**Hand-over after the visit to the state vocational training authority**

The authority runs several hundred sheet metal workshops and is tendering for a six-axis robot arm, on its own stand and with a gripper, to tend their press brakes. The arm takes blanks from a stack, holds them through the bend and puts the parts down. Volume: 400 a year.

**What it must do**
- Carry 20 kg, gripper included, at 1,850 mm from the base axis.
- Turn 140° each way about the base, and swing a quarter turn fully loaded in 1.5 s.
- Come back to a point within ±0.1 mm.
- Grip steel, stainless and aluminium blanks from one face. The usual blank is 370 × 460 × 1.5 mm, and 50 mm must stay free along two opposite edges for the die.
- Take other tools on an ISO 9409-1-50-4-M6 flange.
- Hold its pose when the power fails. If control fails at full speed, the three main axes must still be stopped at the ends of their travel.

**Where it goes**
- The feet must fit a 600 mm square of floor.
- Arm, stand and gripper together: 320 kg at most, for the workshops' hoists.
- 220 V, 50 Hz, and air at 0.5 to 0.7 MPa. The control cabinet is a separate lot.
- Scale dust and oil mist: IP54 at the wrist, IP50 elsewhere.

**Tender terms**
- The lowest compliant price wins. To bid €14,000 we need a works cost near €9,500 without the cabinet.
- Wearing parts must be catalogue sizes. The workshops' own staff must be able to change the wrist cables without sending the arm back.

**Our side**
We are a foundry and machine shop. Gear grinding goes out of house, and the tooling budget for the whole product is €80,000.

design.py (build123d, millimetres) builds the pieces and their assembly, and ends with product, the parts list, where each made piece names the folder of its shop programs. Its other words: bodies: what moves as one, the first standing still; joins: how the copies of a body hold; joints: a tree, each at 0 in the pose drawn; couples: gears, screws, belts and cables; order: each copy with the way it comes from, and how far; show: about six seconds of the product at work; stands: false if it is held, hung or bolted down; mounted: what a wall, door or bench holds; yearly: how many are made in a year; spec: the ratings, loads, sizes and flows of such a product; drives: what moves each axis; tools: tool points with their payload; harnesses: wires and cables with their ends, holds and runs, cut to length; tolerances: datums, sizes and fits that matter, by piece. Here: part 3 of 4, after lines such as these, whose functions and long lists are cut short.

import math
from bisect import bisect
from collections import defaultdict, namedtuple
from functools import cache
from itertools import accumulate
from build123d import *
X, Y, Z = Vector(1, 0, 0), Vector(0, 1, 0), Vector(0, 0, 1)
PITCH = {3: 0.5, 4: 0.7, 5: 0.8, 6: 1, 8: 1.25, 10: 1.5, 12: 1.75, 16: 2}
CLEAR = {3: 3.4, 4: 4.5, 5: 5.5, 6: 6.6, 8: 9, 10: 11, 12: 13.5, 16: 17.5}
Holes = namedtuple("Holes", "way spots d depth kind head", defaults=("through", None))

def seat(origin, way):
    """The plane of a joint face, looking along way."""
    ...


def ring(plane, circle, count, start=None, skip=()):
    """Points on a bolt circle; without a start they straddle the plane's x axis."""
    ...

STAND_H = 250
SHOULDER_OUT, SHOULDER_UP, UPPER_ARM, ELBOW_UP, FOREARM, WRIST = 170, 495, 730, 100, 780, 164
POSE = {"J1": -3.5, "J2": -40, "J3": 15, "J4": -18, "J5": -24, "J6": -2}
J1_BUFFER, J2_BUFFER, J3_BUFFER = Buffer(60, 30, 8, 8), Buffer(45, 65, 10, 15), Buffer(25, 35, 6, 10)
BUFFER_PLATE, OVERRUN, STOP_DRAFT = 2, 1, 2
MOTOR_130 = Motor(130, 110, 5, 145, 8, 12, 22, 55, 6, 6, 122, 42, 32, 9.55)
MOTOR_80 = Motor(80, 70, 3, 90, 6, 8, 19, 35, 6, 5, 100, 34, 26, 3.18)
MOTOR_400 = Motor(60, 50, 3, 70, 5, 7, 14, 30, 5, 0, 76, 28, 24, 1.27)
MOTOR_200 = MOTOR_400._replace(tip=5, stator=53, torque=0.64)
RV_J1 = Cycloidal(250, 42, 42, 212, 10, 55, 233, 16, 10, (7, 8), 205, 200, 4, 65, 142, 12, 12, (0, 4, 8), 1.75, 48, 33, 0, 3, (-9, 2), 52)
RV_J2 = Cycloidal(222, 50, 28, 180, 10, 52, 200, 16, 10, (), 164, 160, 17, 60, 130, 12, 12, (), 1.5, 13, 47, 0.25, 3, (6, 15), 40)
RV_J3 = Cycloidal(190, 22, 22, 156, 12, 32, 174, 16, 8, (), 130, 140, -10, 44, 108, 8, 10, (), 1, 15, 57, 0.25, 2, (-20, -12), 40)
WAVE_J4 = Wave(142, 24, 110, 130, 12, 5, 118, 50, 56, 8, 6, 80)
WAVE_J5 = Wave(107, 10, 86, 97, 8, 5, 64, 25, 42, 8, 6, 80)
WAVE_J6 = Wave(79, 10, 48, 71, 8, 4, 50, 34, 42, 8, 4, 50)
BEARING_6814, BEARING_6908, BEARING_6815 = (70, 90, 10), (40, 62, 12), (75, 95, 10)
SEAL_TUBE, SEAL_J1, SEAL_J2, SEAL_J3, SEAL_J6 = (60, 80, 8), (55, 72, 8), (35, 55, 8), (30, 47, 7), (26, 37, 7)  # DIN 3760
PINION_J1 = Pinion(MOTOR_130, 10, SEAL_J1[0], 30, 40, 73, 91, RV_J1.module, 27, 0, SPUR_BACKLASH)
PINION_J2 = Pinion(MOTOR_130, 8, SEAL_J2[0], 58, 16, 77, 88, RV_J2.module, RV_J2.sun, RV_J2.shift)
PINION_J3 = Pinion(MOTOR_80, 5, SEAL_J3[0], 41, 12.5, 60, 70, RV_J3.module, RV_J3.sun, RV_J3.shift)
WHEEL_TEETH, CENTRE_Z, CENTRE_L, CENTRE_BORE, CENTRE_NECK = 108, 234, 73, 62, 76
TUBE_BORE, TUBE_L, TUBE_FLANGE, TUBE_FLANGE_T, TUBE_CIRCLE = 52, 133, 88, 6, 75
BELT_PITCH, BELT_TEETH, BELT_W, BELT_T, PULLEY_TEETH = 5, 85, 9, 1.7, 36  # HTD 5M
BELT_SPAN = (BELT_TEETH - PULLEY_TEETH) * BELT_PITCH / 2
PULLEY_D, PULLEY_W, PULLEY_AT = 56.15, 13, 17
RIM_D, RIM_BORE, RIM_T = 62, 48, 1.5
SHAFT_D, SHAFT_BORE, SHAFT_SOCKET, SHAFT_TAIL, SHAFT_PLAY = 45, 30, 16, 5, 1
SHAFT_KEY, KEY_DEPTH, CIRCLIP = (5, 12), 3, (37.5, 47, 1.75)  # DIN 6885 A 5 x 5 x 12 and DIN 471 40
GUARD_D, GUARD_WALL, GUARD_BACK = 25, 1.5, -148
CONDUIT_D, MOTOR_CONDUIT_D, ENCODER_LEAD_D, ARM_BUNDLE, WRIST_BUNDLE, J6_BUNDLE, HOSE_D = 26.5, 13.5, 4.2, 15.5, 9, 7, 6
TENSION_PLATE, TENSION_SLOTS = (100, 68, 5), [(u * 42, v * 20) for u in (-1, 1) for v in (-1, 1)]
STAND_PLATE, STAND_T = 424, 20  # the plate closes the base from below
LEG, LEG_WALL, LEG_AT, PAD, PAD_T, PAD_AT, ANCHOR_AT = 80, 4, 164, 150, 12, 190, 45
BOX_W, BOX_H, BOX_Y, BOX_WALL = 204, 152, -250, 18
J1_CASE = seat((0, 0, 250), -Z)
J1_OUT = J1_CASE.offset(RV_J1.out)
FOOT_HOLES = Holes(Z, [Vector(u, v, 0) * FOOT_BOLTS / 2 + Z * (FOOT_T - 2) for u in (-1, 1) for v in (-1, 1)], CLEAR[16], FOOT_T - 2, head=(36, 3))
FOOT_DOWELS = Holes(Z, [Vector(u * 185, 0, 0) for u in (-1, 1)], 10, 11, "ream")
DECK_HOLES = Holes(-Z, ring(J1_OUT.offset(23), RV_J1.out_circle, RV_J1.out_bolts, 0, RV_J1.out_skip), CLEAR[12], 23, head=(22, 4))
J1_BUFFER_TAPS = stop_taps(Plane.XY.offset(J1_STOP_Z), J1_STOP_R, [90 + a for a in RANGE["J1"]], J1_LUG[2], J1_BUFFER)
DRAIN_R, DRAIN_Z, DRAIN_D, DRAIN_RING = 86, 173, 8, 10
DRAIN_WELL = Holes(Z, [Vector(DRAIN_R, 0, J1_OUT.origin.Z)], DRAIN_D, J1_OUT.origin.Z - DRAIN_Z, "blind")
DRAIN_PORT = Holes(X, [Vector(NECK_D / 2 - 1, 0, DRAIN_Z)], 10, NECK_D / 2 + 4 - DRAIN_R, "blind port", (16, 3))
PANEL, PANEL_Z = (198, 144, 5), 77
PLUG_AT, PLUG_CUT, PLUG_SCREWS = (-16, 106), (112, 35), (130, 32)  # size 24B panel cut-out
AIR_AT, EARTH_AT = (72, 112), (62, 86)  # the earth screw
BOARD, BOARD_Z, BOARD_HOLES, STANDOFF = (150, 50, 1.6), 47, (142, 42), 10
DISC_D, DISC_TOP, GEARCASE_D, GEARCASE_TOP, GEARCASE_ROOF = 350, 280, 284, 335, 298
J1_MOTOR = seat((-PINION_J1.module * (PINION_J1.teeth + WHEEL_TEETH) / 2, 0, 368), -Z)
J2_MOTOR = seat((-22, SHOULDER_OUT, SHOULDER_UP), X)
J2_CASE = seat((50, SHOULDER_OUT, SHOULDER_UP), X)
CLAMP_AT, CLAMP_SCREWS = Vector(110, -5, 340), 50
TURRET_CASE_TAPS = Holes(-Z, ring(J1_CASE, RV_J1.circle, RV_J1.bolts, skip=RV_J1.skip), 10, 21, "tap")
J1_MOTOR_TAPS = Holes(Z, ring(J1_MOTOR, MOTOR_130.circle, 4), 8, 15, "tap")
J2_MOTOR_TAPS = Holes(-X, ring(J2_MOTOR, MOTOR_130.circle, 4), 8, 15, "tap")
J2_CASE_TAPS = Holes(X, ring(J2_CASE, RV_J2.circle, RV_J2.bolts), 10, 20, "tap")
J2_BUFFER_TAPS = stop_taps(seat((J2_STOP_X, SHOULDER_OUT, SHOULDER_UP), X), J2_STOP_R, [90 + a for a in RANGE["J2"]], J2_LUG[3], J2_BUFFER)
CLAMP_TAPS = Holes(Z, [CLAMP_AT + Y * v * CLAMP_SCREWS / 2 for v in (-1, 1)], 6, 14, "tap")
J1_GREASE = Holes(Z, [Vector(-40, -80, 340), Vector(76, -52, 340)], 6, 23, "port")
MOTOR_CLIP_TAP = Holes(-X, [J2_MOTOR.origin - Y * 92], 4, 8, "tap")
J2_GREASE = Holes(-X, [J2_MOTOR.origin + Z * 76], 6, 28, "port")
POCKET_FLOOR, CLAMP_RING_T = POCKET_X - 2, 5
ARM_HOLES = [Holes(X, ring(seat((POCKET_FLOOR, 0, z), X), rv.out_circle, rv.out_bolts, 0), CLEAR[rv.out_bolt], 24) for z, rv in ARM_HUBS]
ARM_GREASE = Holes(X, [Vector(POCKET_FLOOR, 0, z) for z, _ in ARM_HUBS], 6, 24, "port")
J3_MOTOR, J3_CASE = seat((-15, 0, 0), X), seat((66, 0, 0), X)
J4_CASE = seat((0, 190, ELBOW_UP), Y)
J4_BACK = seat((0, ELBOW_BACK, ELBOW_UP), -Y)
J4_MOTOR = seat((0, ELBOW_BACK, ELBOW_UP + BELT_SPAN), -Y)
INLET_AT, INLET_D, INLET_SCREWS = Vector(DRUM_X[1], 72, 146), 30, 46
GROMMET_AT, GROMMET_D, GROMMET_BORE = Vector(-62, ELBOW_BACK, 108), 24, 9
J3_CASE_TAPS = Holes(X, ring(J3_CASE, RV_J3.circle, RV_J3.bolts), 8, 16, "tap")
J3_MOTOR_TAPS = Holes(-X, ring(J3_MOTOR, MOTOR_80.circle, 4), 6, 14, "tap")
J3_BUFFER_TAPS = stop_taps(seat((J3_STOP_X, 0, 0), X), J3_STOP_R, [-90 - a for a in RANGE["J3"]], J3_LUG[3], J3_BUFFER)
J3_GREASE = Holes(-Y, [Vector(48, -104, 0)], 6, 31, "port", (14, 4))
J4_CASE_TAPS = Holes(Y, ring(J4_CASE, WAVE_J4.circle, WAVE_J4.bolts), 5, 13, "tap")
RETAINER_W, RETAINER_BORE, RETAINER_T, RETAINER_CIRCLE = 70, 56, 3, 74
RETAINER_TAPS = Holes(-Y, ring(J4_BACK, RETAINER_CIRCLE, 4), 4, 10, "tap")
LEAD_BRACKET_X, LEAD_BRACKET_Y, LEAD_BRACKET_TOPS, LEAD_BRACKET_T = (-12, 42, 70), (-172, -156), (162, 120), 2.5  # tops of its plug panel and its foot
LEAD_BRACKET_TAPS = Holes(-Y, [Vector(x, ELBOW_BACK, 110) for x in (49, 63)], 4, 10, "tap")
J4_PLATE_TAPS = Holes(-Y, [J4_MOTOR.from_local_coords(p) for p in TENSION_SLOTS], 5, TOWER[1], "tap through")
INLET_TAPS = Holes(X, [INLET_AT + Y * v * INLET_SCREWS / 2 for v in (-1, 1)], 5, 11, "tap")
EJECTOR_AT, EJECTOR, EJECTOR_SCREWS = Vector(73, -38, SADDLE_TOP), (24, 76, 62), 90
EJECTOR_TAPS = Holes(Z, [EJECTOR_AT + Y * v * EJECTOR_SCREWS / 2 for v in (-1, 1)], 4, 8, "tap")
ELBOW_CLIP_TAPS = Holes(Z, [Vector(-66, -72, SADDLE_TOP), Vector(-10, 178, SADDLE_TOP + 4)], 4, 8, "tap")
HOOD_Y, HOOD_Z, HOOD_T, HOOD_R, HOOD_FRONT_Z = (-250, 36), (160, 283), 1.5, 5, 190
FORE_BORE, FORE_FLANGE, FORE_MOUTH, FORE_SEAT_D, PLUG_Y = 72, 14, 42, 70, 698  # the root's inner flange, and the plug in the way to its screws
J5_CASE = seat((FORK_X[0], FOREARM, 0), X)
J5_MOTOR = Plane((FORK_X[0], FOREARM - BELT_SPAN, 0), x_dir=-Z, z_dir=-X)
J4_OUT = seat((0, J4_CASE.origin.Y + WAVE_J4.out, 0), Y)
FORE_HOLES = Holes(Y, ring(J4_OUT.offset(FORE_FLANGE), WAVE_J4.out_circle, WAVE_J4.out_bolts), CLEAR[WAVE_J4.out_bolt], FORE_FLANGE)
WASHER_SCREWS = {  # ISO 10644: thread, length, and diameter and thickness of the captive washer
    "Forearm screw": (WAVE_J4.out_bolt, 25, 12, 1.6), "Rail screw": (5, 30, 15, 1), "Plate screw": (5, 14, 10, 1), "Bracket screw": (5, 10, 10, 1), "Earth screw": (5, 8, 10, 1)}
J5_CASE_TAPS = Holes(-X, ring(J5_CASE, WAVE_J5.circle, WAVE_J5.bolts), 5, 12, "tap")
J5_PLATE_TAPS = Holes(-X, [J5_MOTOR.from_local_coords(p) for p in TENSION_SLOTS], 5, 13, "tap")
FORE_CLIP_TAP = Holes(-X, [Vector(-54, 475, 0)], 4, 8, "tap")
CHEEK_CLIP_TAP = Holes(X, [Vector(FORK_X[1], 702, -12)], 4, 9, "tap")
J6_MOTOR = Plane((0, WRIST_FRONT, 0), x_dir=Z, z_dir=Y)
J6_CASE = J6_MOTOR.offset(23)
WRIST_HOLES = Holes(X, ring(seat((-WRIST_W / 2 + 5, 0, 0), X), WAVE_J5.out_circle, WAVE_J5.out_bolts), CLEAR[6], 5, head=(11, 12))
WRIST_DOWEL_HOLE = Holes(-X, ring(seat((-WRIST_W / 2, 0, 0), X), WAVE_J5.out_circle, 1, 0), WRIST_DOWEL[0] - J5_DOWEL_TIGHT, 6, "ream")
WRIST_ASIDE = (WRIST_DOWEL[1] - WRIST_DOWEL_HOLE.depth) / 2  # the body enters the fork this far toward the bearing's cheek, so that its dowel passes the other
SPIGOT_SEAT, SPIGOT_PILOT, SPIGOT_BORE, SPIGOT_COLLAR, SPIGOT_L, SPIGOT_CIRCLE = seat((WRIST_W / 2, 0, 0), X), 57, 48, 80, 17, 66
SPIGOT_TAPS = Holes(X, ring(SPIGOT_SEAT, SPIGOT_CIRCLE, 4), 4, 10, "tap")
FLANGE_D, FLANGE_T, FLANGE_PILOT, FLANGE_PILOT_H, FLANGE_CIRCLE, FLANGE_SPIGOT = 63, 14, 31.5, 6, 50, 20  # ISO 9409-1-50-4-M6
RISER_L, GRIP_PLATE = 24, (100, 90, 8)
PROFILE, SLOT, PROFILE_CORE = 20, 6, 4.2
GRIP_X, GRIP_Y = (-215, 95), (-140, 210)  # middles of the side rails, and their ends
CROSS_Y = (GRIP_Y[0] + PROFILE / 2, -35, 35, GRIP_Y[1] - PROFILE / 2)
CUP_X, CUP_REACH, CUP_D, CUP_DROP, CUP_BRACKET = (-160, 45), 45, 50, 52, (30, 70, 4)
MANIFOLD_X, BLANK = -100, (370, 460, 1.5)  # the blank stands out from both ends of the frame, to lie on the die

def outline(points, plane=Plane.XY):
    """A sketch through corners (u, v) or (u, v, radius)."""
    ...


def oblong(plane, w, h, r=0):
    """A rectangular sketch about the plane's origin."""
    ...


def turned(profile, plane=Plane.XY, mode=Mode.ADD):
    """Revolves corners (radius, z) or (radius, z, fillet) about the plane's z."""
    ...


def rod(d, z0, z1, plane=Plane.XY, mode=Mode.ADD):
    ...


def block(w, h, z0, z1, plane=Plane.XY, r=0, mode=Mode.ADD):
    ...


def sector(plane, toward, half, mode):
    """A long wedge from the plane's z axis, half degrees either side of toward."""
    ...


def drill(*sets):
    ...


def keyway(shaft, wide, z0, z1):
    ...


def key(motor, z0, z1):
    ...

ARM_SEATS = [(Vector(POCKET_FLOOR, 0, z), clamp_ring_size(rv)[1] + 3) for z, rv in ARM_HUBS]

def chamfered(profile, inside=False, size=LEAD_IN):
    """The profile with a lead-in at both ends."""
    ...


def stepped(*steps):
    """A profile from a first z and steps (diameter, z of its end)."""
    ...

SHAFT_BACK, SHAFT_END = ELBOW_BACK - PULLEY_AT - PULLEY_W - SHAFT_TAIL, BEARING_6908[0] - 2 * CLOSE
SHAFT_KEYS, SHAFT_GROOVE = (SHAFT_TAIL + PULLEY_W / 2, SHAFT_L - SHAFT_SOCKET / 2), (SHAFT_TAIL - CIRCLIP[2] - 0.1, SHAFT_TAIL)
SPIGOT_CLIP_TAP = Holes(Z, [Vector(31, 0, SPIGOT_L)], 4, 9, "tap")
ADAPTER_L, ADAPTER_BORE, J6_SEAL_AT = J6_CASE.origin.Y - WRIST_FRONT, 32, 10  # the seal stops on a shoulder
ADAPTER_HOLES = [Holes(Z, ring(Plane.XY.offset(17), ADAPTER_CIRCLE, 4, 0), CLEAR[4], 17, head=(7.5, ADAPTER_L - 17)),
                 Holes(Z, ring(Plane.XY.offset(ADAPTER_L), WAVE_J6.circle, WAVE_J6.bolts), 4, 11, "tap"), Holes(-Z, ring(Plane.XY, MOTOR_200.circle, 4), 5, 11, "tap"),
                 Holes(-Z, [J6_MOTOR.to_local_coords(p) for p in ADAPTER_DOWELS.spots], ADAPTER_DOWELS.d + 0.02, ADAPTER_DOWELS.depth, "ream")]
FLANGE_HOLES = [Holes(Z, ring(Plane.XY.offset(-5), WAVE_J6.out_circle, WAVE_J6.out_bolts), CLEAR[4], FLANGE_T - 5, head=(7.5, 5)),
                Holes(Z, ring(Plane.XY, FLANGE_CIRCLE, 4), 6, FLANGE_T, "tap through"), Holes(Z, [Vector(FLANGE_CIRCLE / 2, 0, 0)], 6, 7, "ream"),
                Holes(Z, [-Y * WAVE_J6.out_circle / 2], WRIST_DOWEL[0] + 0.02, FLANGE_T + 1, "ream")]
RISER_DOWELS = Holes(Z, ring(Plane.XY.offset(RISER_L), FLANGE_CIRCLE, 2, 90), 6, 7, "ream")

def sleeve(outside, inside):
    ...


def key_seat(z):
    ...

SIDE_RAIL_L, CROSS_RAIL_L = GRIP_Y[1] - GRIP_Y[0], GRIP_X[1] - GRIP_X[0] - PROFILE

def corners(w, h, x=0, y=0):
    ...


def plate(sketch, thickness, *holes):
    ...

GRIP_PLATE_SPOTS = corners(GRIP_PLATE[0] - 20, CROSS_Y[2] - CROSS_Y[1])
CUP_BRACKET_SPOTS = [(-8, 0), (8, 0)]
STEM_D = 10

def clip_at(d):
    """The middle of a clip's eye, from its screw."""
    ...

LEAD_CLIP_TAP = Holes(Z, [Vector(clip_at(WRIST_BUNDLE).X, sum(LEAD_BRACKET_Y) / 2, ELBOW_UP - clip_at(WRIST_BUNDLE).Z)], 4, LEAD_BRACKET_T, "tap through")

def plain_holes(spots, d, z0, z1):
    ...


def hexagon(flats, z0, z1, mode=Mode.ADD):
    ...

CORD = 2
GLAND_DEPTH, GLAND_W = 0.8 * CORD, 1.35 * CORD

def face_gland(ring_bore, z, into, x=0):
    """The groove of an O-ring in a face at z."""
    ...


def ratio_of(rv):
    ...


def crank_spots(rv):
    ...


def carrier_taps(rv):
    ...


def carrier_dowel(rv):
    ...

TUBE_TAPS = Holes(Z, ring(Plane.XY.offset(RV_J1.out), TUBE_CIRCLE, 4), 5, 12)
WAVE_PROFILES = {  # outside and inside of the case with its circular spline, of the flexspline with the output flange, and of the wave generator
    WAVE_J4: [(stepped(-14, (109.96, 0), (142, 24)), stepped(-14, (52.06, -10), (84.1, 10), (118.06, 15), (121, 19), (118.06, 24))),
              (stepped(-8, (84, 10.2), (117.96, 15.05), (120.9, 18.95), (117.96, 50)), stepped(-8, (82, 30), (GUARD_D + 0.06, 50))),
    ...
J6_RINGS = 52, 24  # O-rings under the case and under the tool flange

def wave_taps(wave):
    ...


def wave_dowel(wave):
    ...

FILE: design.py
def make_wave_case(wave):
    with BuildPart() as case:
        sleeve(*WAVE_PROFILES[wave][0])
        plain_holes(ring(Plane.XY, wave.circle, wave.bolts), CLEAR[wave.bolt], -wave.flange, wave.flange)
        if wave is WAVE_J6:
            face_gland(J6_RINGS[0], 0, 1)
    return case.part

def make_wave_output(wave):
    with BuildPart() as output:
        sleeve(*WAVE_PROFILES[wave][1])
        drill(wave_taps(wave), wave_dowel(wave))
        if wave is WAVE_J6:
            face_gland(J6_RINGS[1], wave.out, -1)
    return output.part


def make_wave_generator(wave):
    with BuildPart() as generator:
        sleeve(*WAVE_PROFILES[wave][2])
        if wave is WAVE_J4:
            keyway(BEARING_6908[0], SHAFT_KEY[0], -2 * SHAFT_SOCKET, -SHAFT_SOCKET)
        elif wave is WAVE_J5:
            key(MOTOR_400, -29, -18)
        else:
            keyway(MOTOR_200.shaft, MOTOR_200.key, -12, 7)
    return generator.part


def make_bearing_ring(size, outer):
    d, outside, wide = size
    split_d, gap = d + 0.25 * (outside - d), 0.06 * outer
    race = stepped(0, (split_d + gap, wide / 3 - gap / 2), (split_d + 3 + gap, 2 * wide / 3 + gap / 2), (split_d + gap, wide))
    with BuildPart() as bearing:
        sleeve(chamfered(stepped(0, (outside, wide))), race) if outer else sleeve(race, chamfered(stepped(0, (d, wide)), True))
    return bearing.part


def make_lip_seal(size):
    r, outside, wide = size[0] / 2, size[1] / 2, size[2]
    with BuildPart() as seal:
        turned([(r + 1.5, 0), (outside, 0), (outside, wide), (outside - 2, wide), (outside - 2, 2), (r + 3, 2), (r + 1.5, wide - 1), (r - 0.15, wide - 1), (r - 0.15, wide - 2.5)])
    return seal.part


def make_o_ring(ring_bore):
    with BuildPart() as o_ring:
        Torus((ring_bore + CORD) / 2, CORD / 2)
    return o_ring.part


def make_belt():
    with BuildPart() as belt:  # the back without its teeth
        with BuildSketch():
            SlotCenterPoint((0, -BELT_SPAN / 2), (0, 0), PULLEY_D + 2 * BELT_T)
            SlotCenterPoint((0, -BELT_SPAN / 2), (0, 0), PULLEY_D + 0.04, mode=Mode.SUBTRACT)
        extrude(amount=BELT_W / 2, both=True)
    return belt.part


CAP_HEAD = {3: (5.5, 2.5), 4: (7, 3), 5: (8.5, 4), 6: (10, 5), 8: (13, 6), 10: (16, 8), 12: (18, 10)}


def shank(d, length):
    tip = min(0.12 * d, 0.6)
    return [(0, -length), (d / 2 - tip, -length), (d / 2, tip - length), (d / 2, 0)]


def make_screw(d, length):
    head, socket = CAP_HEAD[d]
    with BuildPart() as screw:
        turned([*shank(d, length), (head / 2, 0), (head / 2, 0.9 * d), (head / 2 - 0.09 * d, d), (0, d)])
        hexagon(socket, 0.45 * d, d, Mode.SUBTRACT)
    return screw.part


def make_washer_screw(d, length, washer, thickness):
    plain = make_screw(d, length)
    with BuildPart() as screw:
        rod(washer, 0, thickness)
        add(Pos(0, 0, thickness) * plain)
    return screw.part


def make_set_screw(d, length):
    with BuildPart() as screw:
        turned([*shank(d, length), (0, 0)])
        hexagon(d / 2, -d / 2, 0, Mode.SUBTRACT)
    return screw.part


def make_foot_bolt():
    with BuildPart() as bolt:
        turned([*shank(16, 45), (0, 0)])
        hexagon(24, 0, 10)
    return bolt.part


def make_ring(inside, outside, thickness):
    with BuildPart() as washer:
        sleeve(stepped(0, (outside, thickness)), stepped(0, (inside, thickness)))
    return washer.part


def make_nut(d, flats, thickness):
    with BuildPart() as nut:
        hexagon(flats, 0, thickness)
        rod(d, 0, thickness, mode=Mode.SUBTRACT)
    return nut.part


def make_dowel(d, length):
    with BuildPart() as dowel:
        turned([(0, 0), *chamfered(stepped(0, (d, length)), size=0.6), (0, length)])
    return dowel.part


def make_key():
    with BuildPart() as parallel_key:
        with BuildSketch():
            SlotOverall(SHAFT_KEY[1], SHAFT_KEY[0])
        extrude(amount=SHAFT_KEY[0])
    return parallel_key.part


def make_circlip():
    with BuildPart() as circlip:  # without its eyes
        add(make_ring(*CIRCLIP))
        sector(Plane.XY, 180, 8, Mode.SUBTRACT)
    return circlip.part


def make_buffer_stud(buffer):
    with BuildPart() as stud:
        turned([*shank(buffer.stud, buffer.stud_l), (buffer.d / 2, 0), (buffer.d / 2, BUFFER_PLATE), (0, BUFFER_PLATE)])
    return stud.part


def make_buffer_pad(buffer):
    with BuildPart() as pad:
        turned([(0, BUFFER_PLATE), (buffer.d / 2, BUFFER_PLATE), (buffer.d / 2, buffer.h, 2), (0, buffer.h)])
    return pad.part


SOCKET_BODY, HOOD_BODY, GLAND_SPOTS = (120, 43, 28), (120, 43, 62), [(-4, -2, 30), (32, 6, 20)]  # size 24B; glands: x, y, diameter


def make_base_socket():
    with BuildPart() as socket:
        block(140, SOCKET_BODY[1], 0, 4, r=4)
        block(*SOCKET_BODY[:2], 4, SOCKET_BODY[2], r=6)
        for u in (-1, 1):  # the locking lever
            block(3, 32, 14, 26, seat((u * (SOCKET_BODY[0] / 2 - 0.5), 16, 0), Z))
        rod(9, -SOCKET_BODY[0] / 2, SOCKET_BODY[0] / 2, seat((0, 28, 20), X))
        plain_holes([Vector(p) for p in corners(*PLUG_SCREWS)], CLEAR[4], 0, 4)
    return socket.part


def make_socket_insert():
    with BuildPart() as insert:  # the insulating contact modules
        block(PLUG_CUT[0] - 2, PLUG_CUT[1] - 2, -8, 0, r=2)
    return insert.part


def make_base_plug():
    with BuildPart() as plug:
        block(*HOOD_BODY[:2], SOCKET_BODY[2], SOCKET_BODY[2] + HOOD_BODY[2], r=6)
        fillet(plug.edges().group_by(Axis.Z)[-1], 5)
    return plug.part


def make_gland(d):
    with BuildPart() as gland:
        hexagon(d, 0, 6)
        turned([(0, 6), (d / 2 - 1, 6), (d / 2 - 1, 24, d / 5), (0, 24)])
        rod(0.5 * d, 0, 24, mode=Mode.SUBTRACT)
    return gland.part


GAUGE_PORT = Holes(Z, [Vector(4, 0, 34)], 10, 10)


def make_regulator():
    with BuildPart() as regulator:
        block(30, 36, 0, 34, r=3)
        rod(12, -16, 0)
        rod(24, 18, 38, seat((0, 0, 18), -Y))
        rod(12, 18, 28, seat((0, 0, 18), Y))
        drill(GAUGE_PORT)
    return regulator.part


def make_gauge():
    with BuildPart() as gauge:
        turned([(0, 26), (5, 26), (5, 34), (7, 34), (7, 42), (24, 42, 2), (24, 62), (22, 62), (22, 60), (0, 60)], seat((4, 0, 0), Z))
    return gauge.part


CLAMP_H, CLAMP_EAR = 18, 6


def make_conduit_clamp():
    with BuildPart() as clamp:
        block(22, CLAMP_SCREWS + 14, 0, CLAMP_EAR, r=4)
        block(22, 2 * CLAMP_H, 0, CLAMP_H)
        rod(2 * CLAMP_H, -11, 11, seat((0, 0, CLAMP_H), X))
        rod(CONDUIT_D, -11, 11, seat((0, 0, CLAMP_H), X), Mode.SUBTRACT)
        plain_holes([p - CLAMP_AT for p in CLAMP_TAPS.spots], CLEAR[6], 0, CLAMP_EAR)
    return clamp.part


FITTING_L = 56


def make_conduit_fitting():
    with BuildPart() as fitting:
        block(INLET_SCREWS + 14, 40, 0, 6, r=16)
        turned([(0, 6), *stepped(6, (33, FITTING_L - 18), (37, FITTING_L)), (0, FITTING_L)])
        rod(CONDUIT_D, 0, FITTING_L, mode=Mode.SUBTRACT)
        plain_holes(ring(Plane.XY, INLET_SCREWS, 2, 0), CLEAR[5], 0, 6)
    return fitting.part


def make_grommet():
    with BuildPart() as grommet:
        sleeve(stepped(-8, (GROMMET_D + 0.1, 0), (GROMMET_D + 4, 2)), stepped(-8, (GROMMET_BORE, 2)))
    return grommet.part


def make_tube_bush():
    r = GUARD_D / 2 - GUARD_WALL
    with BuildPart() as bush:
        turned([(r - 1.2, -8), (r + 0.02, -8), (r + 0.02, 0), (r + 3, 0), (r + 3, 4), (r - 1.2, 4, 3.5)])
    return bush.part


def make_fork_plug():
    r = FORE_BORE / 2
    with BuildPart() as plug:
        turned([(0, 2), (r - 5, 2), (r - 5, -4), (r - 1, -4), (r + 0.6, -2), (r + 0.6, 5), (0, 5)])
    return plug.part


def make_clip(d):
    with BuildPart() as clip:
        block(16 + d, 10, 0, 3, seat((2 + d / 2, 0, 0), Z), 2)
        rod(d + 6, -5, 5, seat(clip_at(d), Y))
        rod(d, -5, 5, seat(clip_at(d), Y), Mode.SUBTRACT)
        rod(CLEAR[4], 0, 3, mode=Mode.SUBTRACT)
    return clip.part


def make_ejector():
    with BuildPart() as ejector:
        block(14, EJECTOR_SCREWS + 10, 0, 4, r=3)
        block(*EJECTOR[:2], 0, EJECTOR[2] - 16, r=2)
        for v in (-1, 1):  # the valve's coil and the vacuum switch
            block(EJECTOR[0] - 4, 30, 0, EJECTOR[2], seat((0, v * 19, 0), Z), 2)
        plain_holes([Y * v * EJECTOR_SCREWS / 2 for v in (-1, 1)], CLEAR[4], 0, 4)
    return ejector.part


def make_t_nut():
    with BuildPart() as nut:
        flank = [(2.9, -0.4), (2.9, -1.8), (5, -1.8), (5, -3.4), (3.4, -5)]
        extrude(outline(flank + [(-u, v) for u, v in flank[::-1]], seat((0, 0, 0), X)), 5, both=True)
        rod(5, -5, 0, mode=Mode.SUBTRACT)
    return nut.part


STEM_TOP, CUP_H, MANIFOLD_H = -22, 16, 20
MANIFOLD_INLET = Plane((0, 0, 5 - MANIFOLD_H), x_dir=Y, z_dir=Z.rotate(Axis.Y, 145)).offset(16)  # leans toward the wrist


def make_cup_stem():
    with BuildPart() as stem:
        rod(STEM_D, STEM_TOP, 16)
        hexagon(14, 16, CUP_DROP - CUP_H)
    return stem.part


def make_cup():
    r, top = CUP_D / 2, CUP_DROP - CUP_H
    with BuildPart() as cup:
        turned([(2, top), (10, top), (10, top + 6), (r, CUP_DROP - 1.5), (r, CUP_DROP), (r - 4, CUP_DROP), (8, top + 10), (2, top + 10)])
    return cup.part


def make_manifold():
    with BuildPart() as manifold:
        block(PROFILE, GRIP_PLATE[1], -MANIFOLD_H, 0, r=2)
        rod(12, -22, 0, MANIFOLD_INLET)
        for v in (-14, 14):
            rod(10, -18, 18, seat((0, v, -MANIFOLD_H / 2), X))
        plain_holes([Y * y for y in CROSS_Y[1:3]], CLEAR[5], -MANIFOLD_H, 0)
    return manifold.part


def make_blank():
    return plate(oblong(Plane.XY, *BLANK[:2]), BLANK[2])


BASE = Pos(0, 0, STAND_H)
TURRET = BASE * Rot(0, 0, POSE["J1"])
ARM = TURRET * Pos(0, SHOULDER_OUT, SHOULDER_UP) * Rot(POSE["J2"], 0, 0)
ELBOW = ARM * Pos(0, 0, UPPER_ARM) * Rot(POSE["J3"], 0, 0)
FORE = ELBOW * Pos(0, 0, ELBOW_UP) * Rot(0, POSE["J4"], 0)
HAND = FORE * Pos(0, FOREARM, 0) * Rot(POSE["J5"], 0, 0)
TOOL = HAND * Pos(0, WRIST, 0) * Rot(0, POSE["J6"], 0) * Rot(-90, 0, 0)
FLIP = Rot(180, 0, 0)


def point(frame, *at):
    return [round(v, 4) for v in (frame * Pos(Vector(*at))).position]


def way(frame, *along):
    return [round(v, 7) for v in (frame * Pos(Vector(*along).normalized())).position - frame.position]


def up(z):
    return Pos(0, 0, z)


# ================================================================ where each copy goes, in the order of assembly
places, bodies, pieces, joins, joints, couples = defaultdict(list), defaultdict(list), {}, [], [], []
RED, BLACK, YELLOW, STEEL, ALUMINIUM = "#d21e45 paint", "#1d1d20 paint", "#dcc81e paint", "steel", "aluminium"


def made(material, finish, *names):
    pieces.update({name: {"folder": name.lower().replace(" ", "_"), "material": material, "finish": finish} for name in names})


def bought(name, what, finish, material, grams, *taps, **more):
    pieces[name] = {"bought": what, "finish": finish, "material": material, "grams": grams, **more}
    if taps:
        pieces[name]["threads"] = [{"male": h.kind == "male", "d": h.d, "pitch": PITCH[h.d], "from": list(p), "to": list(p - h.way * h.depth)} for h in taps for p in h.spots]


def copies(name, body, *where):
    names = [f"{name}-{len(places[name]) + k + 1}" for k in range(len(where))]
    places[name] += where
    bodies[body] += names
    return names


def put(names, frame=None, along=Z, travel=60):
    return {"put": names, "from": way(frame, along), "travel": travel} if frame else {"put": names}


def join(first, second, how):
    joins.extend([a, b, how] for a in first for b in second)


def screws(length, body, frame, holes, grip=0, d=None, well=15):
    """The step that drives cap screws into these holes, through a piece grip thick. All screws and set screws go in with thread locker."""
    size = f"M{d or holes.d}x{length}"
    pieces[f"Screw {size}"] = {"bought": f"ISO4762 {size}", "finish": "zinc steel"}
    return put(copies(f"Screw {size}", body, *[frame * seat(p + holes.way * grip, holes.way).location for p in holes.spots]), frame, holes.way, length + well)


def set_screw(d, length, body, frame, tip):
    pieces[f"Set screw M{d}x{length}"] = {"bought": f"ISO4026 M{d}x{length}"}
    return put(copies(f"Set screw M{d}x{length}", body, frame * seat(Vector(tip) + X * length, X).location), frame, X, 25)


def o_ring(ring_bore, body, where):
    pieces[f"O ring {ring_bore}"] = {"bought": f"ORING {ring_bore}x{CORD}", "material": "rubber NBR"}
    return copies(f"O ring {ring_bore}", body, where)


def lip_seal(name, size, body, where, housing):
    bought(name, "rotary shaft seal {}x{}x{} NBR".format(*size), "black rubber", "rubber NBR", round(size[1] / 3))
    seal = copies(name, body, where)
    join(seal, housing, "press")
    return seal


def bearing(code, size, grams, where, inner_body, seated_on, outer_body, sold_with=None):
    """Only one ring is tight: the inner, pressed onto its shaft on the bench, or the outer of a bearing that comes seated in a reducer."""
    rings, name = [], "J1 reducer bearing" if sold_with else f"Bearing {code}"
    for part, body, share in (("inner", inner_body, 0.4), ("outer", outer_body, 0.6)):
        bought(f"{name} {part}", sold_with or "sealed ball bearing {} {}x{}x{} C3".format(code, *size), STEEL, "bearing steel 100Cr6", round(grams * share))
        rings += copies(f"{name} {part}", body, where)
    join(rings[1:] if sold_with else rings[:1], seated_on, "press")
    return rings


def dowelled(name, body, frame, holes, into, deep=None):
    """The step that presses dowels into these holes."""
    pins = copies(name, body, *[frame * seat(p - holes.way * (deep or holes.depth), holes.way).location for p in holes.spots])
    join(pins, into, "press")
    return put(pins, frame, holes.way, 25)


def hinge(name, on, frame, along=Z, moves=None, **more):
    joints.append({"name": name, "type": "hinge", "on": on, "moves": moves or name, "at": point(frame, 0, 0, 0), "axis": way(frame, along), **more})


MOTOR_NAMES = {MOTOR_130: ("Motor 2kW", "2 kW 2000 rpm (4000 at most) 10 A", 9600), MOTOR_80: ("Motor 1kW", "1 kW 3000 rpm (5000 at most) 5.5 A", 3900),
               MOTOR_400: ("Motor 400W", "400 W 3000 rpm (5000 at most) 2.6 A", 1600), MOTOR_200: ("Motor 200W", "200 W 3000 rpm (5000 at most) 1.5 A", 1200)}


def motor(m, axis, link, frame, turn=0):
    name, rating, grams = MOTOR_NAMES[m]
    what = f"AC servo motor 220 V {rating}, {m.side} flange, with 24 V brake and 17-bit absolute encoder"
    bought(f"{name} stator", what, "#2b2c33 paint", "aluminium 6063-T6", round(0.55 * grams))
    bought(f"{name} rotor", what, STEEL, "steel C45", round(0.22 * grams), *([Holes(Z, [Z * m.shaft_l], m.tip, 20)] if m.tip else []))
    bought(f"{name} brake", what, "#24252b paint", "steel C45", round(0.19 * grams))
    bought(f"{name} encoder", what, "black plastic", "PA6-GF30", round(0.04 * grams))
    hinge(f"{axis} rotor", link, frame)
    return [c for part in ("stator", "brake", "encoder") for c in copies(f"{name} {part}", link, frame)] + copies(f"{name} rotor", f"{axis} rotor", frame * Rot(0, 0, turn))


def geared_motor(p, axis, gear, link, frame, plane, taps, turn=0):
    """A motor with its gear keyed on, built on the bench and then screwed into its seat."""
    m, at, rotor = p.motor, frame * plane.location, f"{axis} rotor"
    tip = Holes(Z, [Z * p.end], m.tip, 0)
    bought(f"Sealing ring M{m.tip}", f"copper sealing washer DIN 7603 A {m.tip} x {m.tip + 4}", "copper", "copper", 0.4)
    bench = [put(motor(m, axis, link, at, turn)), put(o_ring(m.pilot + 2, link, at * up(-GLAND_DEPTH / 2)), at, travel=70), put(copies(gear, rotor, at * Rot(0, 0, turn)), at),
             fittings(f"Sealing ring M{m.tip}", rotor, at, tip), screws(5 * round((p.end - m.shaft_l + 15) / 5), rotor, at, tip, 1)]
    return [{"group": f"{axis} motor", "steps": bench}, put([f"@{axis} motor"], at, -Z, 220), screws({8: 25, 6: 20}[m.bolt], link, frame, taps, m.flange)]


def cycloidal(rv, axis, size, grams, case_body, case_at, carrier_body, carrier_at, sun, sun_body, sense):
    """A cycloidal reducer with its O-rings. Its cranks follow the joint, and the sun follows them."""
    what = f"cycloidal reducer RV-{size}, {ratio_of(rv):g}:1, with angular contact main bearings"
    bought(f"{axis} reducer case", what, "blackened steel" if rv is RV_J1 else STEEL, "alloy steel 42CrMo4", round(0.34 * grams))
    bought(f"{axis} reducer carrier", what, STEEL, "alloy steel 42CrMo4", round(0.6 * grams), carrier_taps(rv), *([TUBE_TAPS] if rv is RV_J1 else []))
    bought(f"{axis} reducer crank", what, STEEL, "case-hardening steel 16MnCr5", round(0.06 * grams / rv.cranks))
    unit = copies(f"{axis} reducer case", case_body, case_at) + copies(f"{axis} reducer carrier", carrier_body, carrier_at)
    for k, spot in enumerate(crank_spots(rv)):
        name, at = f"{axis} crank {k + 1}", carrier_at * Pos(spot) * Rot(0, 0, 360 * k / rv.cranks * (1 + rv.sun / rv.planet) + 180 + 180 / rv.planet)
        unit += copies(f"{axis} reducer crank", name, at)
        hinge(name, carrier_body, at * up(rv.back + 16))
        couples.append({"follows": name, "drive": axis, "ratio": sense * rv.pins, "between": [unit[-1], unit[axis == "J2"]], "unit": True})
    couples.append({"follows": sun_body, "drive": f"{axis} crank 1", "ratio": -ratio_of(rv) / rv.pins, "between": [f"{sun}-1", unit[2]], "planet": True})
    rings = o_ring(round(rv.pilot - GLAND_DEPTH - CORD, 1), case_body, case_at * up(-rv.pilot_h / 2)), o_ring(62, carrier_body, carrier_at * up(rv.out - GLAND_DEPTH / 2))
    return [put(unit), put(rings[0], case_at, -Z, 30), put(rings[1], case_at, Z, 20), dowelled("Link dowel", carrier_body, carrier_at, carrier_dowel(rv), unit[1:2])]


def strain_wave(wave, axis, size, grams, case_body, at, out_body, turn, input_body):
    what = f"strain wave reducer size {size}, {wave.ratio}:1, with crossed roller bearing"
    bought(f"{axis} circular spline", what, STEEL, "alloy steel 42CrMo4", round(0.45 * grams))
    bought(f"{axis} flexspline", what, STEEL, "alloy steel 42CrMo4", round(0.4 * grams), wave_taps(wave))
    bought(f"{axis} wave generator", what, STEEL, "bearing steel 100Cr6", round(0.15 * grams))
    unit = copies(f"{axis} circular spline", case_body, at) + copies(f"{axis} flexspline", out_body, at * Rot(0, 0, turn)) + copies(f"{axis} wave generator", input_body, at)
    couples.append({"follows": input_body, "drive": axis, "ratio": -wave.ratio, "between": [unit[2], unit[1]], "unit": True})
    return unit


def pulley(body, frame, rimmed):
    """A keyed pulley, slid onto its shaft and locked. Only that of the motor has an outer rim, pressed on."""
    at = frame * up(PULLEY_AT)
    wheel = copies("Pulley", body, at)
    steps = [put(wheel, at, travel=40)]
    if rimmed:
        rim = copies("Pulley rim", body, at * up(PULLEY_W - RIM_T))
        join(rim, wheel, "press")
        steps = [{"group": f"{body} pulley", "steps": [put(wheel), put(rim, at, travel=10)]}, put([f"@{body} pulley"], at, travel=40)]
    return wheel[0], [*steps, set_screw(4, 12, body, at, (KEY_TOP, 0, PULLEY_W / 2))]


def belt_drive(axis, link, frame, plane, taps, driven, driven_body, turn=0, guarded=False):
    """The motor on its tension plate, its pulley and the belt."""
    at = frame * plane.location
    bench = [put(copies("Tension plate", link, at)), put(motor(MOTOR_400, axis, link, at * Rot(0, 0, turn)), at, -Z),
             screws(12, link, at, Holes(-Z, ring(Plane.XY, MOTOR_400.circle, 4), 5, 0), MOTOR_400.flange)]
    wheel, steps = pulley(f"{axis} rotor", at * Rot(0, 0, turn), True)
    belt = copies("Belt", link, at * up(PULLEY_AT + PULLEY_W / 2))
    couples.append({"follows": f"{axis} rotor", "drive": driven_body, "between": [wheel, driven], "belt": belt[0]})
    if guarded:  # the guard's feet bridge the slots
        clamp = [put(copies("Belt guard", link, at), at), screws(16, link, frame, taps, TENSION_PLATE[2] + HOOD_T)]
    else:
        clamp = [washered("Plate screw", link, frame, taps, TENSION_PLATE[2])]
    return [{"group": f"{axis} motor", "steps": bench + steps}, put([f"@{axis} motor"], at, travel=170),
            {"put": belt, "in_place": "wound"},  # looped round the motor's pulley, then slid onto the open side of the other
            *clamp]


def fittings(name, body, frame, holes, travel=20):
    return put(copies(name, body, *[frame * seat(p, holes.way).location for p in holes.spots]), frame, holes.way, travel)


def washered(name, body, frame, holes, grip=0, travel=45, kind="washer"):
    """The step that drives screws with captive washers into these holes, through a piece grip thick."""
    d, length, washer, thickness = WASHER_SCREWS[name]
    grams = 7.85 * math.pi / 4000 * (d ** 2 * (length + d) + washer ** 2 * thickness)
    bought(name, f"hexagon socket screw ISO 10644 M{d} x {length}, 10.9, with captive {kind} {washer} x {thickness}", "zinc steel", "bolt steel 23MnB4", round(grams, 1),
           Holes(Z, [Vector()], d, length - thickness, "male"))
    return fittings(name, body, frame, holes._replace(spots=[p + holes.way * grip for p in holes.spots]), travel)


def buffers(axis, buffer, body, frame, sets, finish="black plastic"):
    what = f"polyurethane stop buffer {buffer.d} x {buffer.h}, 95 Shore A, bonded to a steel plate with an M{buffer.stud} stud"
    area = math.pi * buffer.d ** 2 / 4000
    bought(f"{axis} buffer stud", what, "zinc steel", "mild steel S235", round(7.85 * area * BUFFER_PLATE + 0.005 * buffer.stud ** 2 * buffer.stud_l), Holes(Z, [Vector()], buffer.stud, buffer.stud_l, "male"))
    bought(f"{axis} buffer pad", what, finish, "TPU", round(1.25 * area * (buffer.h - BUFFER_PLATE)))
    studs, cushions = [copies(f"{axis} buffer {part}", body, *[frame * seat(taps.spots[0], taps.way).location for taps in sets]) for part in ("stud", "pad")]
    joins.extend([cushion, stud, "glue"] for cushion, stud in zip(cushions, studs))  # bonded by their maker
    return [put([stud, cushion], frame, taps.way, 20) for stud, cushion, taps in zip(studs, cushions, sets)]


KEY_TOP = MOTOR_400.shaft / 2 + MOTOR_400.key / 2 - 0.5

made("mild steel S235", YELLOW, "Stand plate", "Foot pad", "Stand leg")
made("cast iron", BLACK, "Base")
made("aluminium A356", RED, "Turret", "Upper arm", "Elbow housing", "Forearm", "Wrist body")  # heat treated to T6 before they are machined
made("case-hardening steel 16MnCr5", STEEL, "Centre gear", "J1 pinion", "J2 input gear", "J3 input gear")
made("steel C45", "blackened steel", "Cable tube", "J4 hollow shaft", "Wrist spigot", "Tool flange")
made("stainless steel 304", "stainless steel", "Guard tube", "Shaft spacer")
made("aluminium 6061-T6", ALUMINIUM, "Pulley", "Shaft pulley", "Pulley rim", "Gripper riser", "Gripper plate", "Cup bracket")
made("aluminium 6061-T6", RED, "Wrist adapter")
made("aluminium 6063-T6", ALUMINIUM, "Side rail", "Cross rail", "Shaft sleeve")
made("mild steel S235", BLACK, "Connector plate")
made("mild steel S235", "zinc steel", "Tension plate", "Bearing retainer", "Lead bracket")
made("structural steel S355", "blackened steel", "J2 clamp ring", "J3 clamp ring")
made("rubber NBR", "black rubber", "Cable bush")
made("steel DC01", RED, "Motor hood")
made("steel DC01", BLACK, "Belt guard")
made("ABS", "black plastic", "Elbow cap", "Rear cap", "Belt cover", "Cable cover")
made("FR4", "green plastic", "Encoder board")
pieces.update({"Foot bolt": {"bought": "ISO4017 M16x45"}, "Foot washer": {"bought": "ISO7089 M16"}, "Foot dowel": {"bought": "ISO2338 10x20"}, "Tool dowel": {"bought": "ISO2338 6x12"},
               "Adapter dowel": {"bought": "ISO2338 3x10"}, "Stem nut": {"bought": "ISO4035 M10"}, "Regulator nut": {"bought": "ISO4035 M12"},
               "Link dowel": {"bought": "ISO2338 8x20"}, "Wrist dowel": {"bought": "ISO2338 4x10"}})
bought("Shaft key", "parallel key DIN 6885 A 5 x 5 x 12", STEEL, "steel C45", 2.1)
bought("Circlip", "external circlip DIN 471 40 x 1.75", "blackened steel", "spring steel", 6, flexible=True)
bought("Tube bush", "bell-mouthed end bush for 25 mm steel tube", "white plastic", "PA6", 2)
bought("Fork plug", "blanking plug for a 72 mm hole", "black rubber", "rubber NBR", 24)
bought("Belt", "toothed belt HTD 425-5M, 85 teeth, 9 wide", "black rubber", "rubber CR", 16)
bought("Grease plug", "hexagon socket plug M6, coated with thread sealant", "zinc steel", "free-cutting steel 11SMnPb30", 1.2, Holes(Z, [Vector()], 6, 7, "male"))
bought("Drain plug", "hexagon socket plug M10, coated with thread sealant", "zinc steel", "free-cutting steel 11SMnPb30", 4.5, Holes(Z, [Vector()], DRAIN_PORT.d, 10, "male"))
HEAVY_DUTY = "modular heavy-duty connector size 24B, 40 crimp contacts 16 A 500 V, earth frame and 2 x 17 signal crimp contacts, with hood and glands"
bought("Base socket", HEAVY_DUTY, "#55555a paint", "aluminium A380", 320)
bought("Socket insert", HEAVY_DUTY, "grey plastic", "PC V0", 60)
bought("Base plug", HEAVY_DUTY, BLACK, "aluminium A380", 420)
bought("Power gland", HEAVY_DUTY, "chrome", "brass C360", 60)
bought("Signal gland", HEAVY_DUTY, "chrome", "brass C360", 30)
bought("Air regulator", "panel air regulator 0.7 MPa", "black plastic", "aluminium A380", 140, Holes(Z, [Vector()], 12, 16, "male"), GAUGE_PORT)
bought("Air gauge", "pressure gauge 48 mm, 1 MPa", "white plastic", "ABS", 60, GAUGE_PORT._replace(depth=8, kind="male"))
bought("Board spacer", "hexagon spacer M3 x 10, tapped through", "brass", "brass C360", 2, Holes(Z, [Z * STANDOFF], 3, STANDOFF))
bought("Conduit clamp", "hinged conduit clamp NW 20", "black plastic", "PA6", 18)
bought("Conduit fitting", "flanged conduit fitting NW 20", "black plastic", "PA6", 35)
bought("Grommet", "split cable bush 24 x 9", "black rubber", "rubber NBR", 5)
bought("Conduit clip", "clip for conduit NW 10", "black plastic", "PA6", 4)
bought("Cable clip", f"cable clip for a {WRIST_BUNDLE} mm bundle", "black plastic", "PA6", 3)
bought("Lead clip", f"cable clip for a {J6_BUNDLE} mm bundle", "black plastic", "PA6", 2)
bought("Hose clip", "hose clip for 6 mm tube", "black plastic", "PA6", 2)
bought("Vacuum ejector", "vacuum ejector 60 l/min with 24 V 1 W latching valve and vacuum switch", "#3a3a40 plastic", "PBT-GF30", 210)
bought("T nut", "T-slot nut M5 for slot 6", "zinc steel", "mild steel S235", 2, Holes(Z, [Z * -0.4], 5, 4.6))
SUCTION = "flat suction cup 50 NBR on an M10 stem with 4 mm push-in port"
bought("Cup stem", SUCTION, "#3c3c3c paint", "brass C360", 45, Holes(Z, [Z * 16], STEM_D, 16 - STEM_TOP, "male"))
bought("Suction cup", SUCTION, "black rubber", "rubber NBR", 12)
bought("Vacuum manifold", "vacuum manifold, one 6 mm and four 4 mm push-in ports", ALUMINIUM, "aluminium 6061-T6", 90)
bought("Blank", "sheet blank {} x {} x {}".format(*BLANK), "#77736c paint", "steel DC01", 2000, prop=True)

# ---- stand: MAG fillet welds
FLOOR = Pos(0, 0, 0)
top = copies("Stand plate", "frame", up(STAND_H - STAND_T))
quarters = [Rot(0, 0, turn) for turn in range(0, 360, 90)]
legs = copies("Stand leg", "frame", *[q * Pos(LEG_AT, LEG_AT, PAD_T) for q in quarters])
pads = copies("Foot pad", "frame", *[q * Pos(PAD_AT, PAD_AT, 0) for q in quarters])
join(legs, top, "weld")
joins += [[pad, leg, "weld"] for pad, leg in zip(pads, legs)]
# All dowels are m6; but for that of J5 they are pressed into reamed H7 holes, drawn at the nominal size
order = [put(top), put(legs, FLOOR, -Z), put(pads, FLOOR, -Z), dowelled("Foot dowel", "frame", BASE, FOOT_DOWELS, top)]

# ---- J1: built upside down on the turret, then set on the stand
CASE, CARRIER = TURRET * J1_CASE.location, BASE * J1_CASE.location
turret = copies("Turret", "turret", TURRET)
centre = copies("Centre gear", "centre gear", BASE * up(CENTRE_Z))
hinge("centre gear", "turret", BASE * up(CENTRE_Z + CENTRE_L - 5) * FLIP)
J1_STAGE = WHEEL_TEETH / PINION_J1.teeth
reducer = cycloidal(RV_J1, "J1", "100C", 19500, "turret", CASE, "frame", CARRIER, "Centre gear", "centre gear", -1)
couples.append({"follows": "J1 rotor", "drive": "centre gear", "ratio": -J1_STAGE, "between": ["J1 pinion-1", centre[0]]})
# The lower bearing comes pressed into the reducer, and the gear's journal slides into it; that seat is drawn at the nominal size
reducer[0]["put"] += bearing("6814", BEARING_6814, 135, BASE * up(CENTRE_Z), "centre gear", ["J1 reducer carrier-1"], "frame", pieces["J1 reducer case"]["bought"])
upper = bearing("6814", BEARING_6814, 135, BASE * up(CENTRE_Z + CENTRE_L - BEARING_6814[2]), "centre gear", centre, "turret")
order += [{"group": "column", "steps": [
    put(turret), put(lip_seal("Tube seal", SEAL_TUBE, "turret", TURRET * up(GEARCASE_ROOF + 19) * FLIP, turret), CASE, travel=80),
    {"group": "centre gear", "steps": [put(centre), put(upper, BASE, Z, 20)]}, put(["@centre gear"], CASE, travel=130),
    {"group": "J1 reducer", "steps": reducer}, put(["@J1 reducer"], CASE, travel=90), screws(60, "turret", TURRET, TURRET_CASE_TAPS, RV_J1.grip),
    put(copies("Cable tube", "frame", BASE * up(J1_OUT.origin.Z - TUBE_FLANGE_T)), CASE, travel=150), screws(16, "frame", CARRIER, TUBE_TAPS, TUBE_FLANGE_T),
    put(o_ring(DRAIN_RING, "frame", BASE * Pos(DRAIN_WELL.spots[0]) * up(GLAND_DEPTH / 2)), CASE, travel=20),
    {"group": "base", "steps": [put(copies("Base", "frame", BASE)), *buffers("J1", J1_BUFFER, "frame", BASE, J1_BUFFER_TAPS), fittings("Drain plug", "frame", BASE, DRAIN_PORT)]}, put(["@base"], CASE),
    screws(40, "frame", BASE, DECK_HOLES, d=12)]},
    put(["@column"], BASE), fittings("Foot washer", "frame", BASE, FOOT_HOLES), put(copies("Foot bolt", "frame", *[BASE * Pos(p) * up(3) for p in FOOT_HOLES.spots]), BASE),
    put(lip_seal("J1 seal", SEAL_J1, "turret", TURRET * J1_MOTOR.offset(15).location, turret), TURRET),
    *geared_motor(PINION_J1, "J1", "J1 pinion", "turret", TURRET, J1_MOTOR, J1_MOTOR_TAPS, 180 / PINION_J1.teeth - J1_STAGE * POSE["J1"]),
    fittings("Grease plug", "turret", TURRET, J1_GREASE),
    put(copies("Conduit clamp", "turret", TURRET * Pos(CLAMP_AT)), TURRET), screws(16, "turret", TURRET, CLAMP_TAPS, CLAMP_EAR)]

# ---- J2
CASE, MOTOR_CLIP = TURRET * J2_CASE.location, TURRET * seat(MOTOR_CLIP_TAP.spots[0], -X).location * Rot(0, 0, 180)

order += [{"group": "J2 reducer", "steps": cycloidal(RV_J2, "J2", "125N", 13900, "turret", CASE, "upper arm", CASE * Rot(0, 0, POSE["J2"]), "J2 input gear", "J2 rotor", -1)},
          put(["@J2 reducer"], CASE), screws(45, "turret", TURRET, J2_CASE_TAPS, RV_J2.grip), *buffers("J2", J2_BUFFER, "turret", TURRET, J2_BUFFER_TAPS, "#e6d25a plastic"),
          put(copies("Upper arm", "upper arm", ARM), ARM, X, 60), put(copies("J2 clamp ring", "upper arm", ARM * seat(ARM_SEATS[0][0], X).location), ARM, X, 90),
          screws(45, "upper arm", ARM, ARM_HOLES[0], CLAMP_RING_T, 12), fittings("Grease plug", "upper arm", ARM, ARM_GREASE),
          put(lip_seal("J2 seal", SEAL_J2, "turret", TURRET * J2_MOTOR.offset(11).location, turret), TURRET, -X),
          *geared_motor(PINION_J2, "J2", "J2 input gear", "turret", TURRET, J2_MOTOR.rotated((180, 0, 0)), J2_MOTOR_TAPS, 180 + POSE["J2"]), fittings("Grease plug", "turret", TURRET, J2_GREASE),
          put(copies("Conduit clip", "turret", MOTOR_CLIP), TURRET, Z, 180), screws(10, "turret", TURRET, MOTOR_CLIP_TAP, 3)]

# ---- J3: the elbow is built on the bench and bolted to the arm
CASE = ELBOW * J3_CASE.location
housing = copies("Elbow housing", "elbow", ELBOW)
order += [{"group": "elbow", "steps": [
    put(housing), {"group": "J3 reducer", "steps": cycloidal(RV_J3, "J3", "40E", 8800, "elbow", CASE, "upper arm", CASE * Rot(0, 0, -POSE["J3"]), "J3 input gear", "J3 rotor", 1)},
    put(["@J3 reducer"], CASE, travel=70), screws(35, "elbow", ELBOW, J3_CASE_TAPS, RV_J3.grip), *buffers("J3", J3_BUFFER, "elbow", ELBOW, J3_BUFFER_TAPS),
    put(lip_seal("J3 seal", SEAL_J3, "elbow", ELBOW * J3_MOTOR.offset(7).location, housing), ELBOW, -X, 130),
    *geared_motor(PINION_J3, "J3", "J3 input gear", "elbow", ELBOW, J3_MOTOR, J3_MOTOR_TAPS, -POSE["J3"]), fittings("Grease plug", "elbow", ELBOW, J3_GREASE)]},
    put(["@elbow"], ARM, -X), put(copies("J3 clamp ring", "upper arm", ARM * seat(ARM_SEATS[1][0], X).location), ARM, X, 90), screws(45, "upper arm", ARM, ARM_HOLES[1], CLAMP_RING_T, 10)]

# ---- J4
CASE, SHAFT = ELBOW * J4_CASE.location, ELBOW * seat((0, SHAFT_BACK, ELBOW_UP), Y).location
unit = strain_wave(WAVE_J4, "J4", "32 hollow", 3100, "elbow", CASE, "forearm", POSE["J4"], "J4 input")
hinge("J4 input", "elbow", CASE)
shaft, guard = copies("J4 hollow shaft", "J4 input", SHAFT), copies("Guard tube", "forearm", FORE * seat((0, GUARD_BACK, 0), Y).location)
join(guard, unit[1:2], "glue")  # retaining compound
grommet = copies("Grommet", "elbow", ELBOW * seat(GROMMET_AT, -Y).location)
join(grommet, housing, "press")
keys, wheel = copies("Shaft key", "J4 input", *[SHAFT * key_seat(z).location for z in SHAFT_KEYS]), copies("Shaft pulley", "J4 input", ELBOW * J4_BACK.location * up(PULLEY_AT))
join(keys, shaft, "press")  # P9 keyways, drawn at the nominal size
circlip = copies("Circlip", "J4 input", SHAFT * up(SHAFT_TAIL - CIRCLIP[2]))
join(circlip, shaft, "snap")
bushes = copies("Tube bush", "forearm", FORE * J4_OUT.location, FORE * seat((0, GUARD_BACK, 0), -Y).location)
join(bushes, guard, "press")
AXIS_CLIP = ELBOW * Pos(LEAD_CLIP_TAP.spots[0]) * Rot(0, 0, 180)
shaft_sleeve = copies("Shaft sleeve", "elbow", ELBOW * J4_BACK.location * FLIP * up(BEARING_6908[2] + 2))
join(shaft_sleeve, housing, "glue")  # retaining compound
forearm, plug = copies("Forearm", "forearm", FORE), copies("Fork plug", "forearm", FORE * seat(Y * PLUG_Y, Y).location)
join(plug, forearm, "press")
order += [put(shaft_sleeve, CASE, travel=340),
          {"group": "J4 reducer", "steps": [put(unit), dowelled("Wrist dowel", "forearm", places["J4 flexspline"][0], wave_dowel(WAVE_J4), unit[1:2]), put(guard, CASE, travel=400), put(bushes[:1], CASE, travel=20)]},
          put(["@J4 reducer"], CASE, travel=400), screws(35, "elbow", ELBOW, J4_CASE_TAPS, WAVE_J4.flange),
          # The rear bearing locates the shaft, whose keyed front end floats in the wave generator.
          {"group": "J4 shaft", "steps": [put(shaft), put(bearing("6908", BEARING_6908, 110, ELBOW * J4_BACK.location * FLIP, "J4 input", shaft, "elbow"), ELBOW, -Y),
                                          put(copies("Shaft spacer", "J4 input", ELBOW * J4_BACK.location), ELBOW, -Y), put(keys, SHAFT, X, 10)]},
          put(["@J4 shaft"], ELBOW, -Y, 330), put(copies("Bearing retainer", "elbow", ELBOW * J4_BACK.location), ELBOW, -Y), screws(10, "elbow", ELBOW, RETAINER_TAPS, RETAINER_T),
          put(wheel, ELBOW, -Y), put(circlip, ELBOW, -Y, 20), put(bushes[1:], ELBOW, -Y, 20),
          *belt_drive("J4", "elbow", ELBOW, J4_MOTOR, J4_PLATE_TAPS, wheel[0], "J4 input", 90, True),
          put(copies("Lead bracket", "elbow", ELBOW), ELBOW, -Y), screws(10, "elbow", ELBOW, LEAD_BRACKET_TAPS, LEAD_BRACKET_T),
          put(copies("Cable clip", "elbow", AXIS_CLIP), ELBOW), screws(8, "elbow", ELBOW, LEAD_CLIP_TAP, 3),
          put(copies("Conduit fitting", "elbow", ELBOW * seat(INLET_AT, X).location), ELBOW, X), screws(16, "elbow", ELBOW, INLET_TAPS, 6),
          put(copies("Vacuum ejector", "elbow", ELBOW * Pos(EJECTOR_AT)), ELBOW), screws(10, "elbow", ELBOW, EJECTOR_TAPS, 4),
          # The forearm's screws go down its bore on a long driver, from between the fork's cheeks.
          put(forearm, FORE, Y), washered("Forearm screw", "forearm", FORE, FORE_HOLES, travel=600), put(plug, FORE, Y, 160)]
CLIPS = [ELBOW * Pos(p) * Rot(0, 0, turn) for p, turn in zip(ELBOW_CLIP_TAPS.spots, (205, 0))] + [FORE * seat(FORE_CLIP_TAP.spots[0], -X).location * Rot(0, 0, -90)]
order += [put(copies("Hose clip", "elbow", *CLIPS[:2]), ELBOW), screws(10, "elbow", ELBOW, ELBOW_CLIP_TAPS, 3),
          put(copies("Hose clip", "forearm", CLIPS[2]), FORE, -X), screws(10, "forearm", FORE, FORE_CLIP_TAP, 3)]

# ---- J5: the spigot turns with the wrist, and its bearing floats in the fork
CASE, SPIGOT = FORE * J5_CASE.location, HAND * SPIGOT_SEAT.location
LEAD_CLIPS = FORE * seat(CHEEK_CLIP_TAP.spots[0], X).location * Rot(0, 0, -108), SPIGOT * Pos(SPIGOT_CLIP_TAP.spots[0]) * Rot(0, 0, 215)
wrist, spigot = copies("Wrist body", "wrist", HAND), copies("Wrist spigot", "wrist", SPIGOT)
unit = strain_wave(WAVE_J5, "J5", "25 with input shaft", 1400, "forearm", CASE, "wrist", POSE["J5"], "J5 input")
hinge("J5 input", "forearm", CASE)
wheel, steps = pulley("J5 input", CASE * FLIP, False)
# The dowel is pressed in on the bench, over an anvil that stands through the spigot's bore.
order += [{"group": "wrist body", "steps": [put(wrist), dowelled("Wrist dowel", "wrist", HAND, WRIST_DOWEL_HOLE, wrist)]},
          {"put": ["@wrist body"], "path": [[length * v for v in way(FORE, along)] for along, length in ((X, WRIST_ASIDE), (Y, 130))]},
          put(unit, FORE, -X), screws(20, "forearm", FORE, J5_CASE_TAPS, WAVE_J5.flange), screws(14, "wrist", HAND, WRIST_HOLES, d=6),
          {"group": "spigot", "steps": [put(spigot), put(bearing("6815", BEARING_6815, 145, SPIGOT * up(SPIGOT_L - BEARING_6815[2]), "wrist", spigot, "forearm"), SPIGOT, travel=20)]},
          put(["@spigot"], SPIGOT), screws(25, "wrist", HAND, SPIGOT_TAPS, SPIGOT_L), *steps, *belt_drive("J5", "forearm", FORE, J5_MOTOR, J5_PLATE_TAPS, wheel, "J5 input"),
          put(copies("Lead clip", "forearm", LEAD_CLIPS[0]), FORE, X), screws(10, "forearm", FORE, CHEEK_CLIP_TAP, 3),
          put(copies("Lead clip", "wrist", LEAD_CLIPS[1]), SPIGOT), screws(10, "wrist", SPIGOT, SPIGOT_CLIP_TAP, 3)]

# ---- J6: the adapter is bedded on the wrist body in liquid gasket, which isn't drawn
DRIVE = HAND * J6_MOTOR.location
adapter, shaft_tip = copies("Wrist adapter", "wrist", DRIVE), Holes(Z, [Z * (MOTOR_200.shaft_l + 2)], MOTOR_200.tip, 0)
bench = [put(motor(MOTOR_200, "J6", "wrist", DRIVE)), put(o_ring(MOTOR_200.pilot + 2, "wrist", DRIVE * up(-GLAND_DEPTH / 2)), DRIVE),
         {"group": "adapter", "steps": [put(adapter), put(lip_seal("J6 seal", SEAL_J6, "wrist", DRIVE * up(J6_SEAL_AT), adapter), DRIVE, travel=20)]}, put(["@adapter"], DRIVE),
         screws(16, "wrist", DRIVE, ADAPTER_HOLES[2], MOTOR_200.flange)]
unit = strain_wave(WAVE_J6, "J6", "17", 680, "wrist", HAND * J6_CASE.location, "flange", POSE["J6"], "J6 rotor")
rings = [o_ring(size, body, HAND * J6_CASE.offset(z).location) for size, body, z in zip(J6_RINGS, ("wrist", "flange"), (GLAND_DEPTH / 2, WAVE_J6.out - GLAND_DEPTH / 2))]
flange, dowel = copies("Tool flange", "flange", TOOL), copies("Tool dowel", "flange", TOOL * Pos(FLANGE_CIRCLE / 2, 0, -6))
join(dowel, flange, "press")
pins = copies("Adapter dowel", "wrist", *[DRIVE * Pos(p) * up(-5) for p in ADAPTER_HOLES[3].spots])
join(pins, wrist, "press")
order += [put(pins, DRIVE), {"group": "J6 motor", "steps": bench}, put(["@J6 motor"], DRIVE, travel=120), screws(25, "wrist", DRIVE, ADAPTER_HOLES[0], d=4),
          {"group": "J6 reducer", "steps": [put(unit), put(rings[0], DRIVE, -Z), put(rings[1], DRIVE), dowelled("Wrist dowel", "flange", places["J6 flexspline"][0], wave_dowel(WAVE_J6), unit[1:2])]},
          put(["@J6 reducer"], DRIVE), fittings("Sealing ring M5", "J6 rotor", DRIVE, shaft_tip, 35), screws(12, "J6 rotor", DRIVE, shaft_tip, 1),
          screws(20, "wrist", DRIVE, ADAPTER_HOLES[1], WAVE_J6.flange),
          {"group": "tool flange", "steps": [put(flange), put(dowel, TOOL)]}, put(["@tool flange"], TOOL), screws(16, "flange", TOOL, FLANGE_HOLES[0], d=4)]

# ---- gripper
RAIL_TOP = RISER_L + GRIP_PLATE[2]
RAIL_MID = RAIL_TOP + PROFILE / 2
BRACKETS = [TOOL * Pos(x, y, RAIL_TOP) * Rot(0, 0, turn) for x in CUP_X for y, turn in ((CROSS_Y[0], 0), (CROSS_Y[3], 180))]
STEMS = [b * Pos(0, CUP_REACH) for b in BRACKETS]
MANIFOLD = TOOL * Pos(MANIFOLD_X, 0, RAIL_TOP)
plate_holes = Holes(-Z, [Vector(*p, RAIL_TOP) for p in GRIP_PLATE_SPOTS], 5, 0)
bracket_holes = Holes(-Z, [Vector(x + u, y, RAIL_TOP) for x in CUP_X for y in CROSS_Y[::3] for u, _ in CUP_BRACKET_SPOTS], 5, 0)
manifold_holes = Holes(-Z, [Vector(MANIFOLD_X, y, RAIL_TOP) for y in CROSS_Y[1:3]], 5, 0)
side_rails = copies("Side rail", "flange", *[TOOL * seat((x, GRIP_Y[0], RAIL_MID), Y).location for x in GRIP_X])
rail_screws = [washered("Rail screw", "flange", TOOL, Holes(X * u, [Vector(x, y, RAIL_MID) for y in CROSS_Y], 5, 0), PROFILE / 2) for u, x in zip((-1, 1), GRIP_X)]
cups = copies("Suction cup", "flange", *STEMS)
bench = [put(side_rails[:1]), put(copies("Cross rail", "flange", *[TOOL * seat((GRIP_X[0] + PROFILE / 2, y, RAIL_MID), X).location for y in CROSS_Y]), TOOL, X), rail_screws[0],
         *[put(copies("T nut", "flange", TOOL * seat(p, -Z).location), TOOL, X, CROSS_RAIL_L) for p in sorted(plate_holes.spots + bracket_holes.spots + manifold_holes.spots, key=lambda p: p.X)],
         put(side_rails[1:], TOOL, X), rail_screws[1],
         put(copies("Gripper plate", "flange", TOOL * up(RISER_L)), TOOL, -Z), washered("Plate screw", "flange", TOOL, plate_holes, GRIP_PLATE[2]),
         put(copies("Cup bracket", "flange", *[b * up(-CUP_BRACKET[2]) for b in BRACKETS]), TOOL, -Z), washered("Bracket screw", "flange", TOOL, bracket_holes, CUP_BRACKET[2]),
         put(copies("Vacuum manifold", "flange", MANIFOLD), TOOL, -Z), screws(25, "flange", TOOL, manifold_holes, MANIFOLD_H)]
for stem, cup in zip(STEMS, cups):
    bench += [{"group": cup, "steps": [put(copies("Cup stem", "flange", stem) + [cup]), put(copies("Stem nut", "flange", stem), TOOL, -Z)]}, put([f"@{cup}"], TOOL),
              put(copies("Stem nut", "flange", stem * up(-CUP_BRACKET[2] - 5)), TOOL, -Z, 30)]
riser = copies("Gripper riser", "flange", TOOL)
order += [{"group": "riser", "steps": [put(riser), dowelled("Tool dowel", "flange", TOOL, RISER_DOWELS, riser, 6)]}, put(["@riser"], TOOL),
          {"group": "gripper", "steps": bench}, put(["@gripper"], TOOL), screws(40, "flange", TOOL, FLANGE_HOLES[1], RAIL_TOP)]

# ---- connector plate; the harnesses go in before it, the split bushes and the covers
INSIDE = BASE * seat((0, BOX_Y, 0), -Y).location
OUTSIDE = INSIDE * up(PANEL[2])
SOCKET, AIR, PCB = OUTSIDE * Pos(*PLUG_AT), OUTSIDE * Pos(*AIR_AT), INSIDE * Pos(0, BOARD_Z, -STANDOFF) * Rot(0, 180, 0)
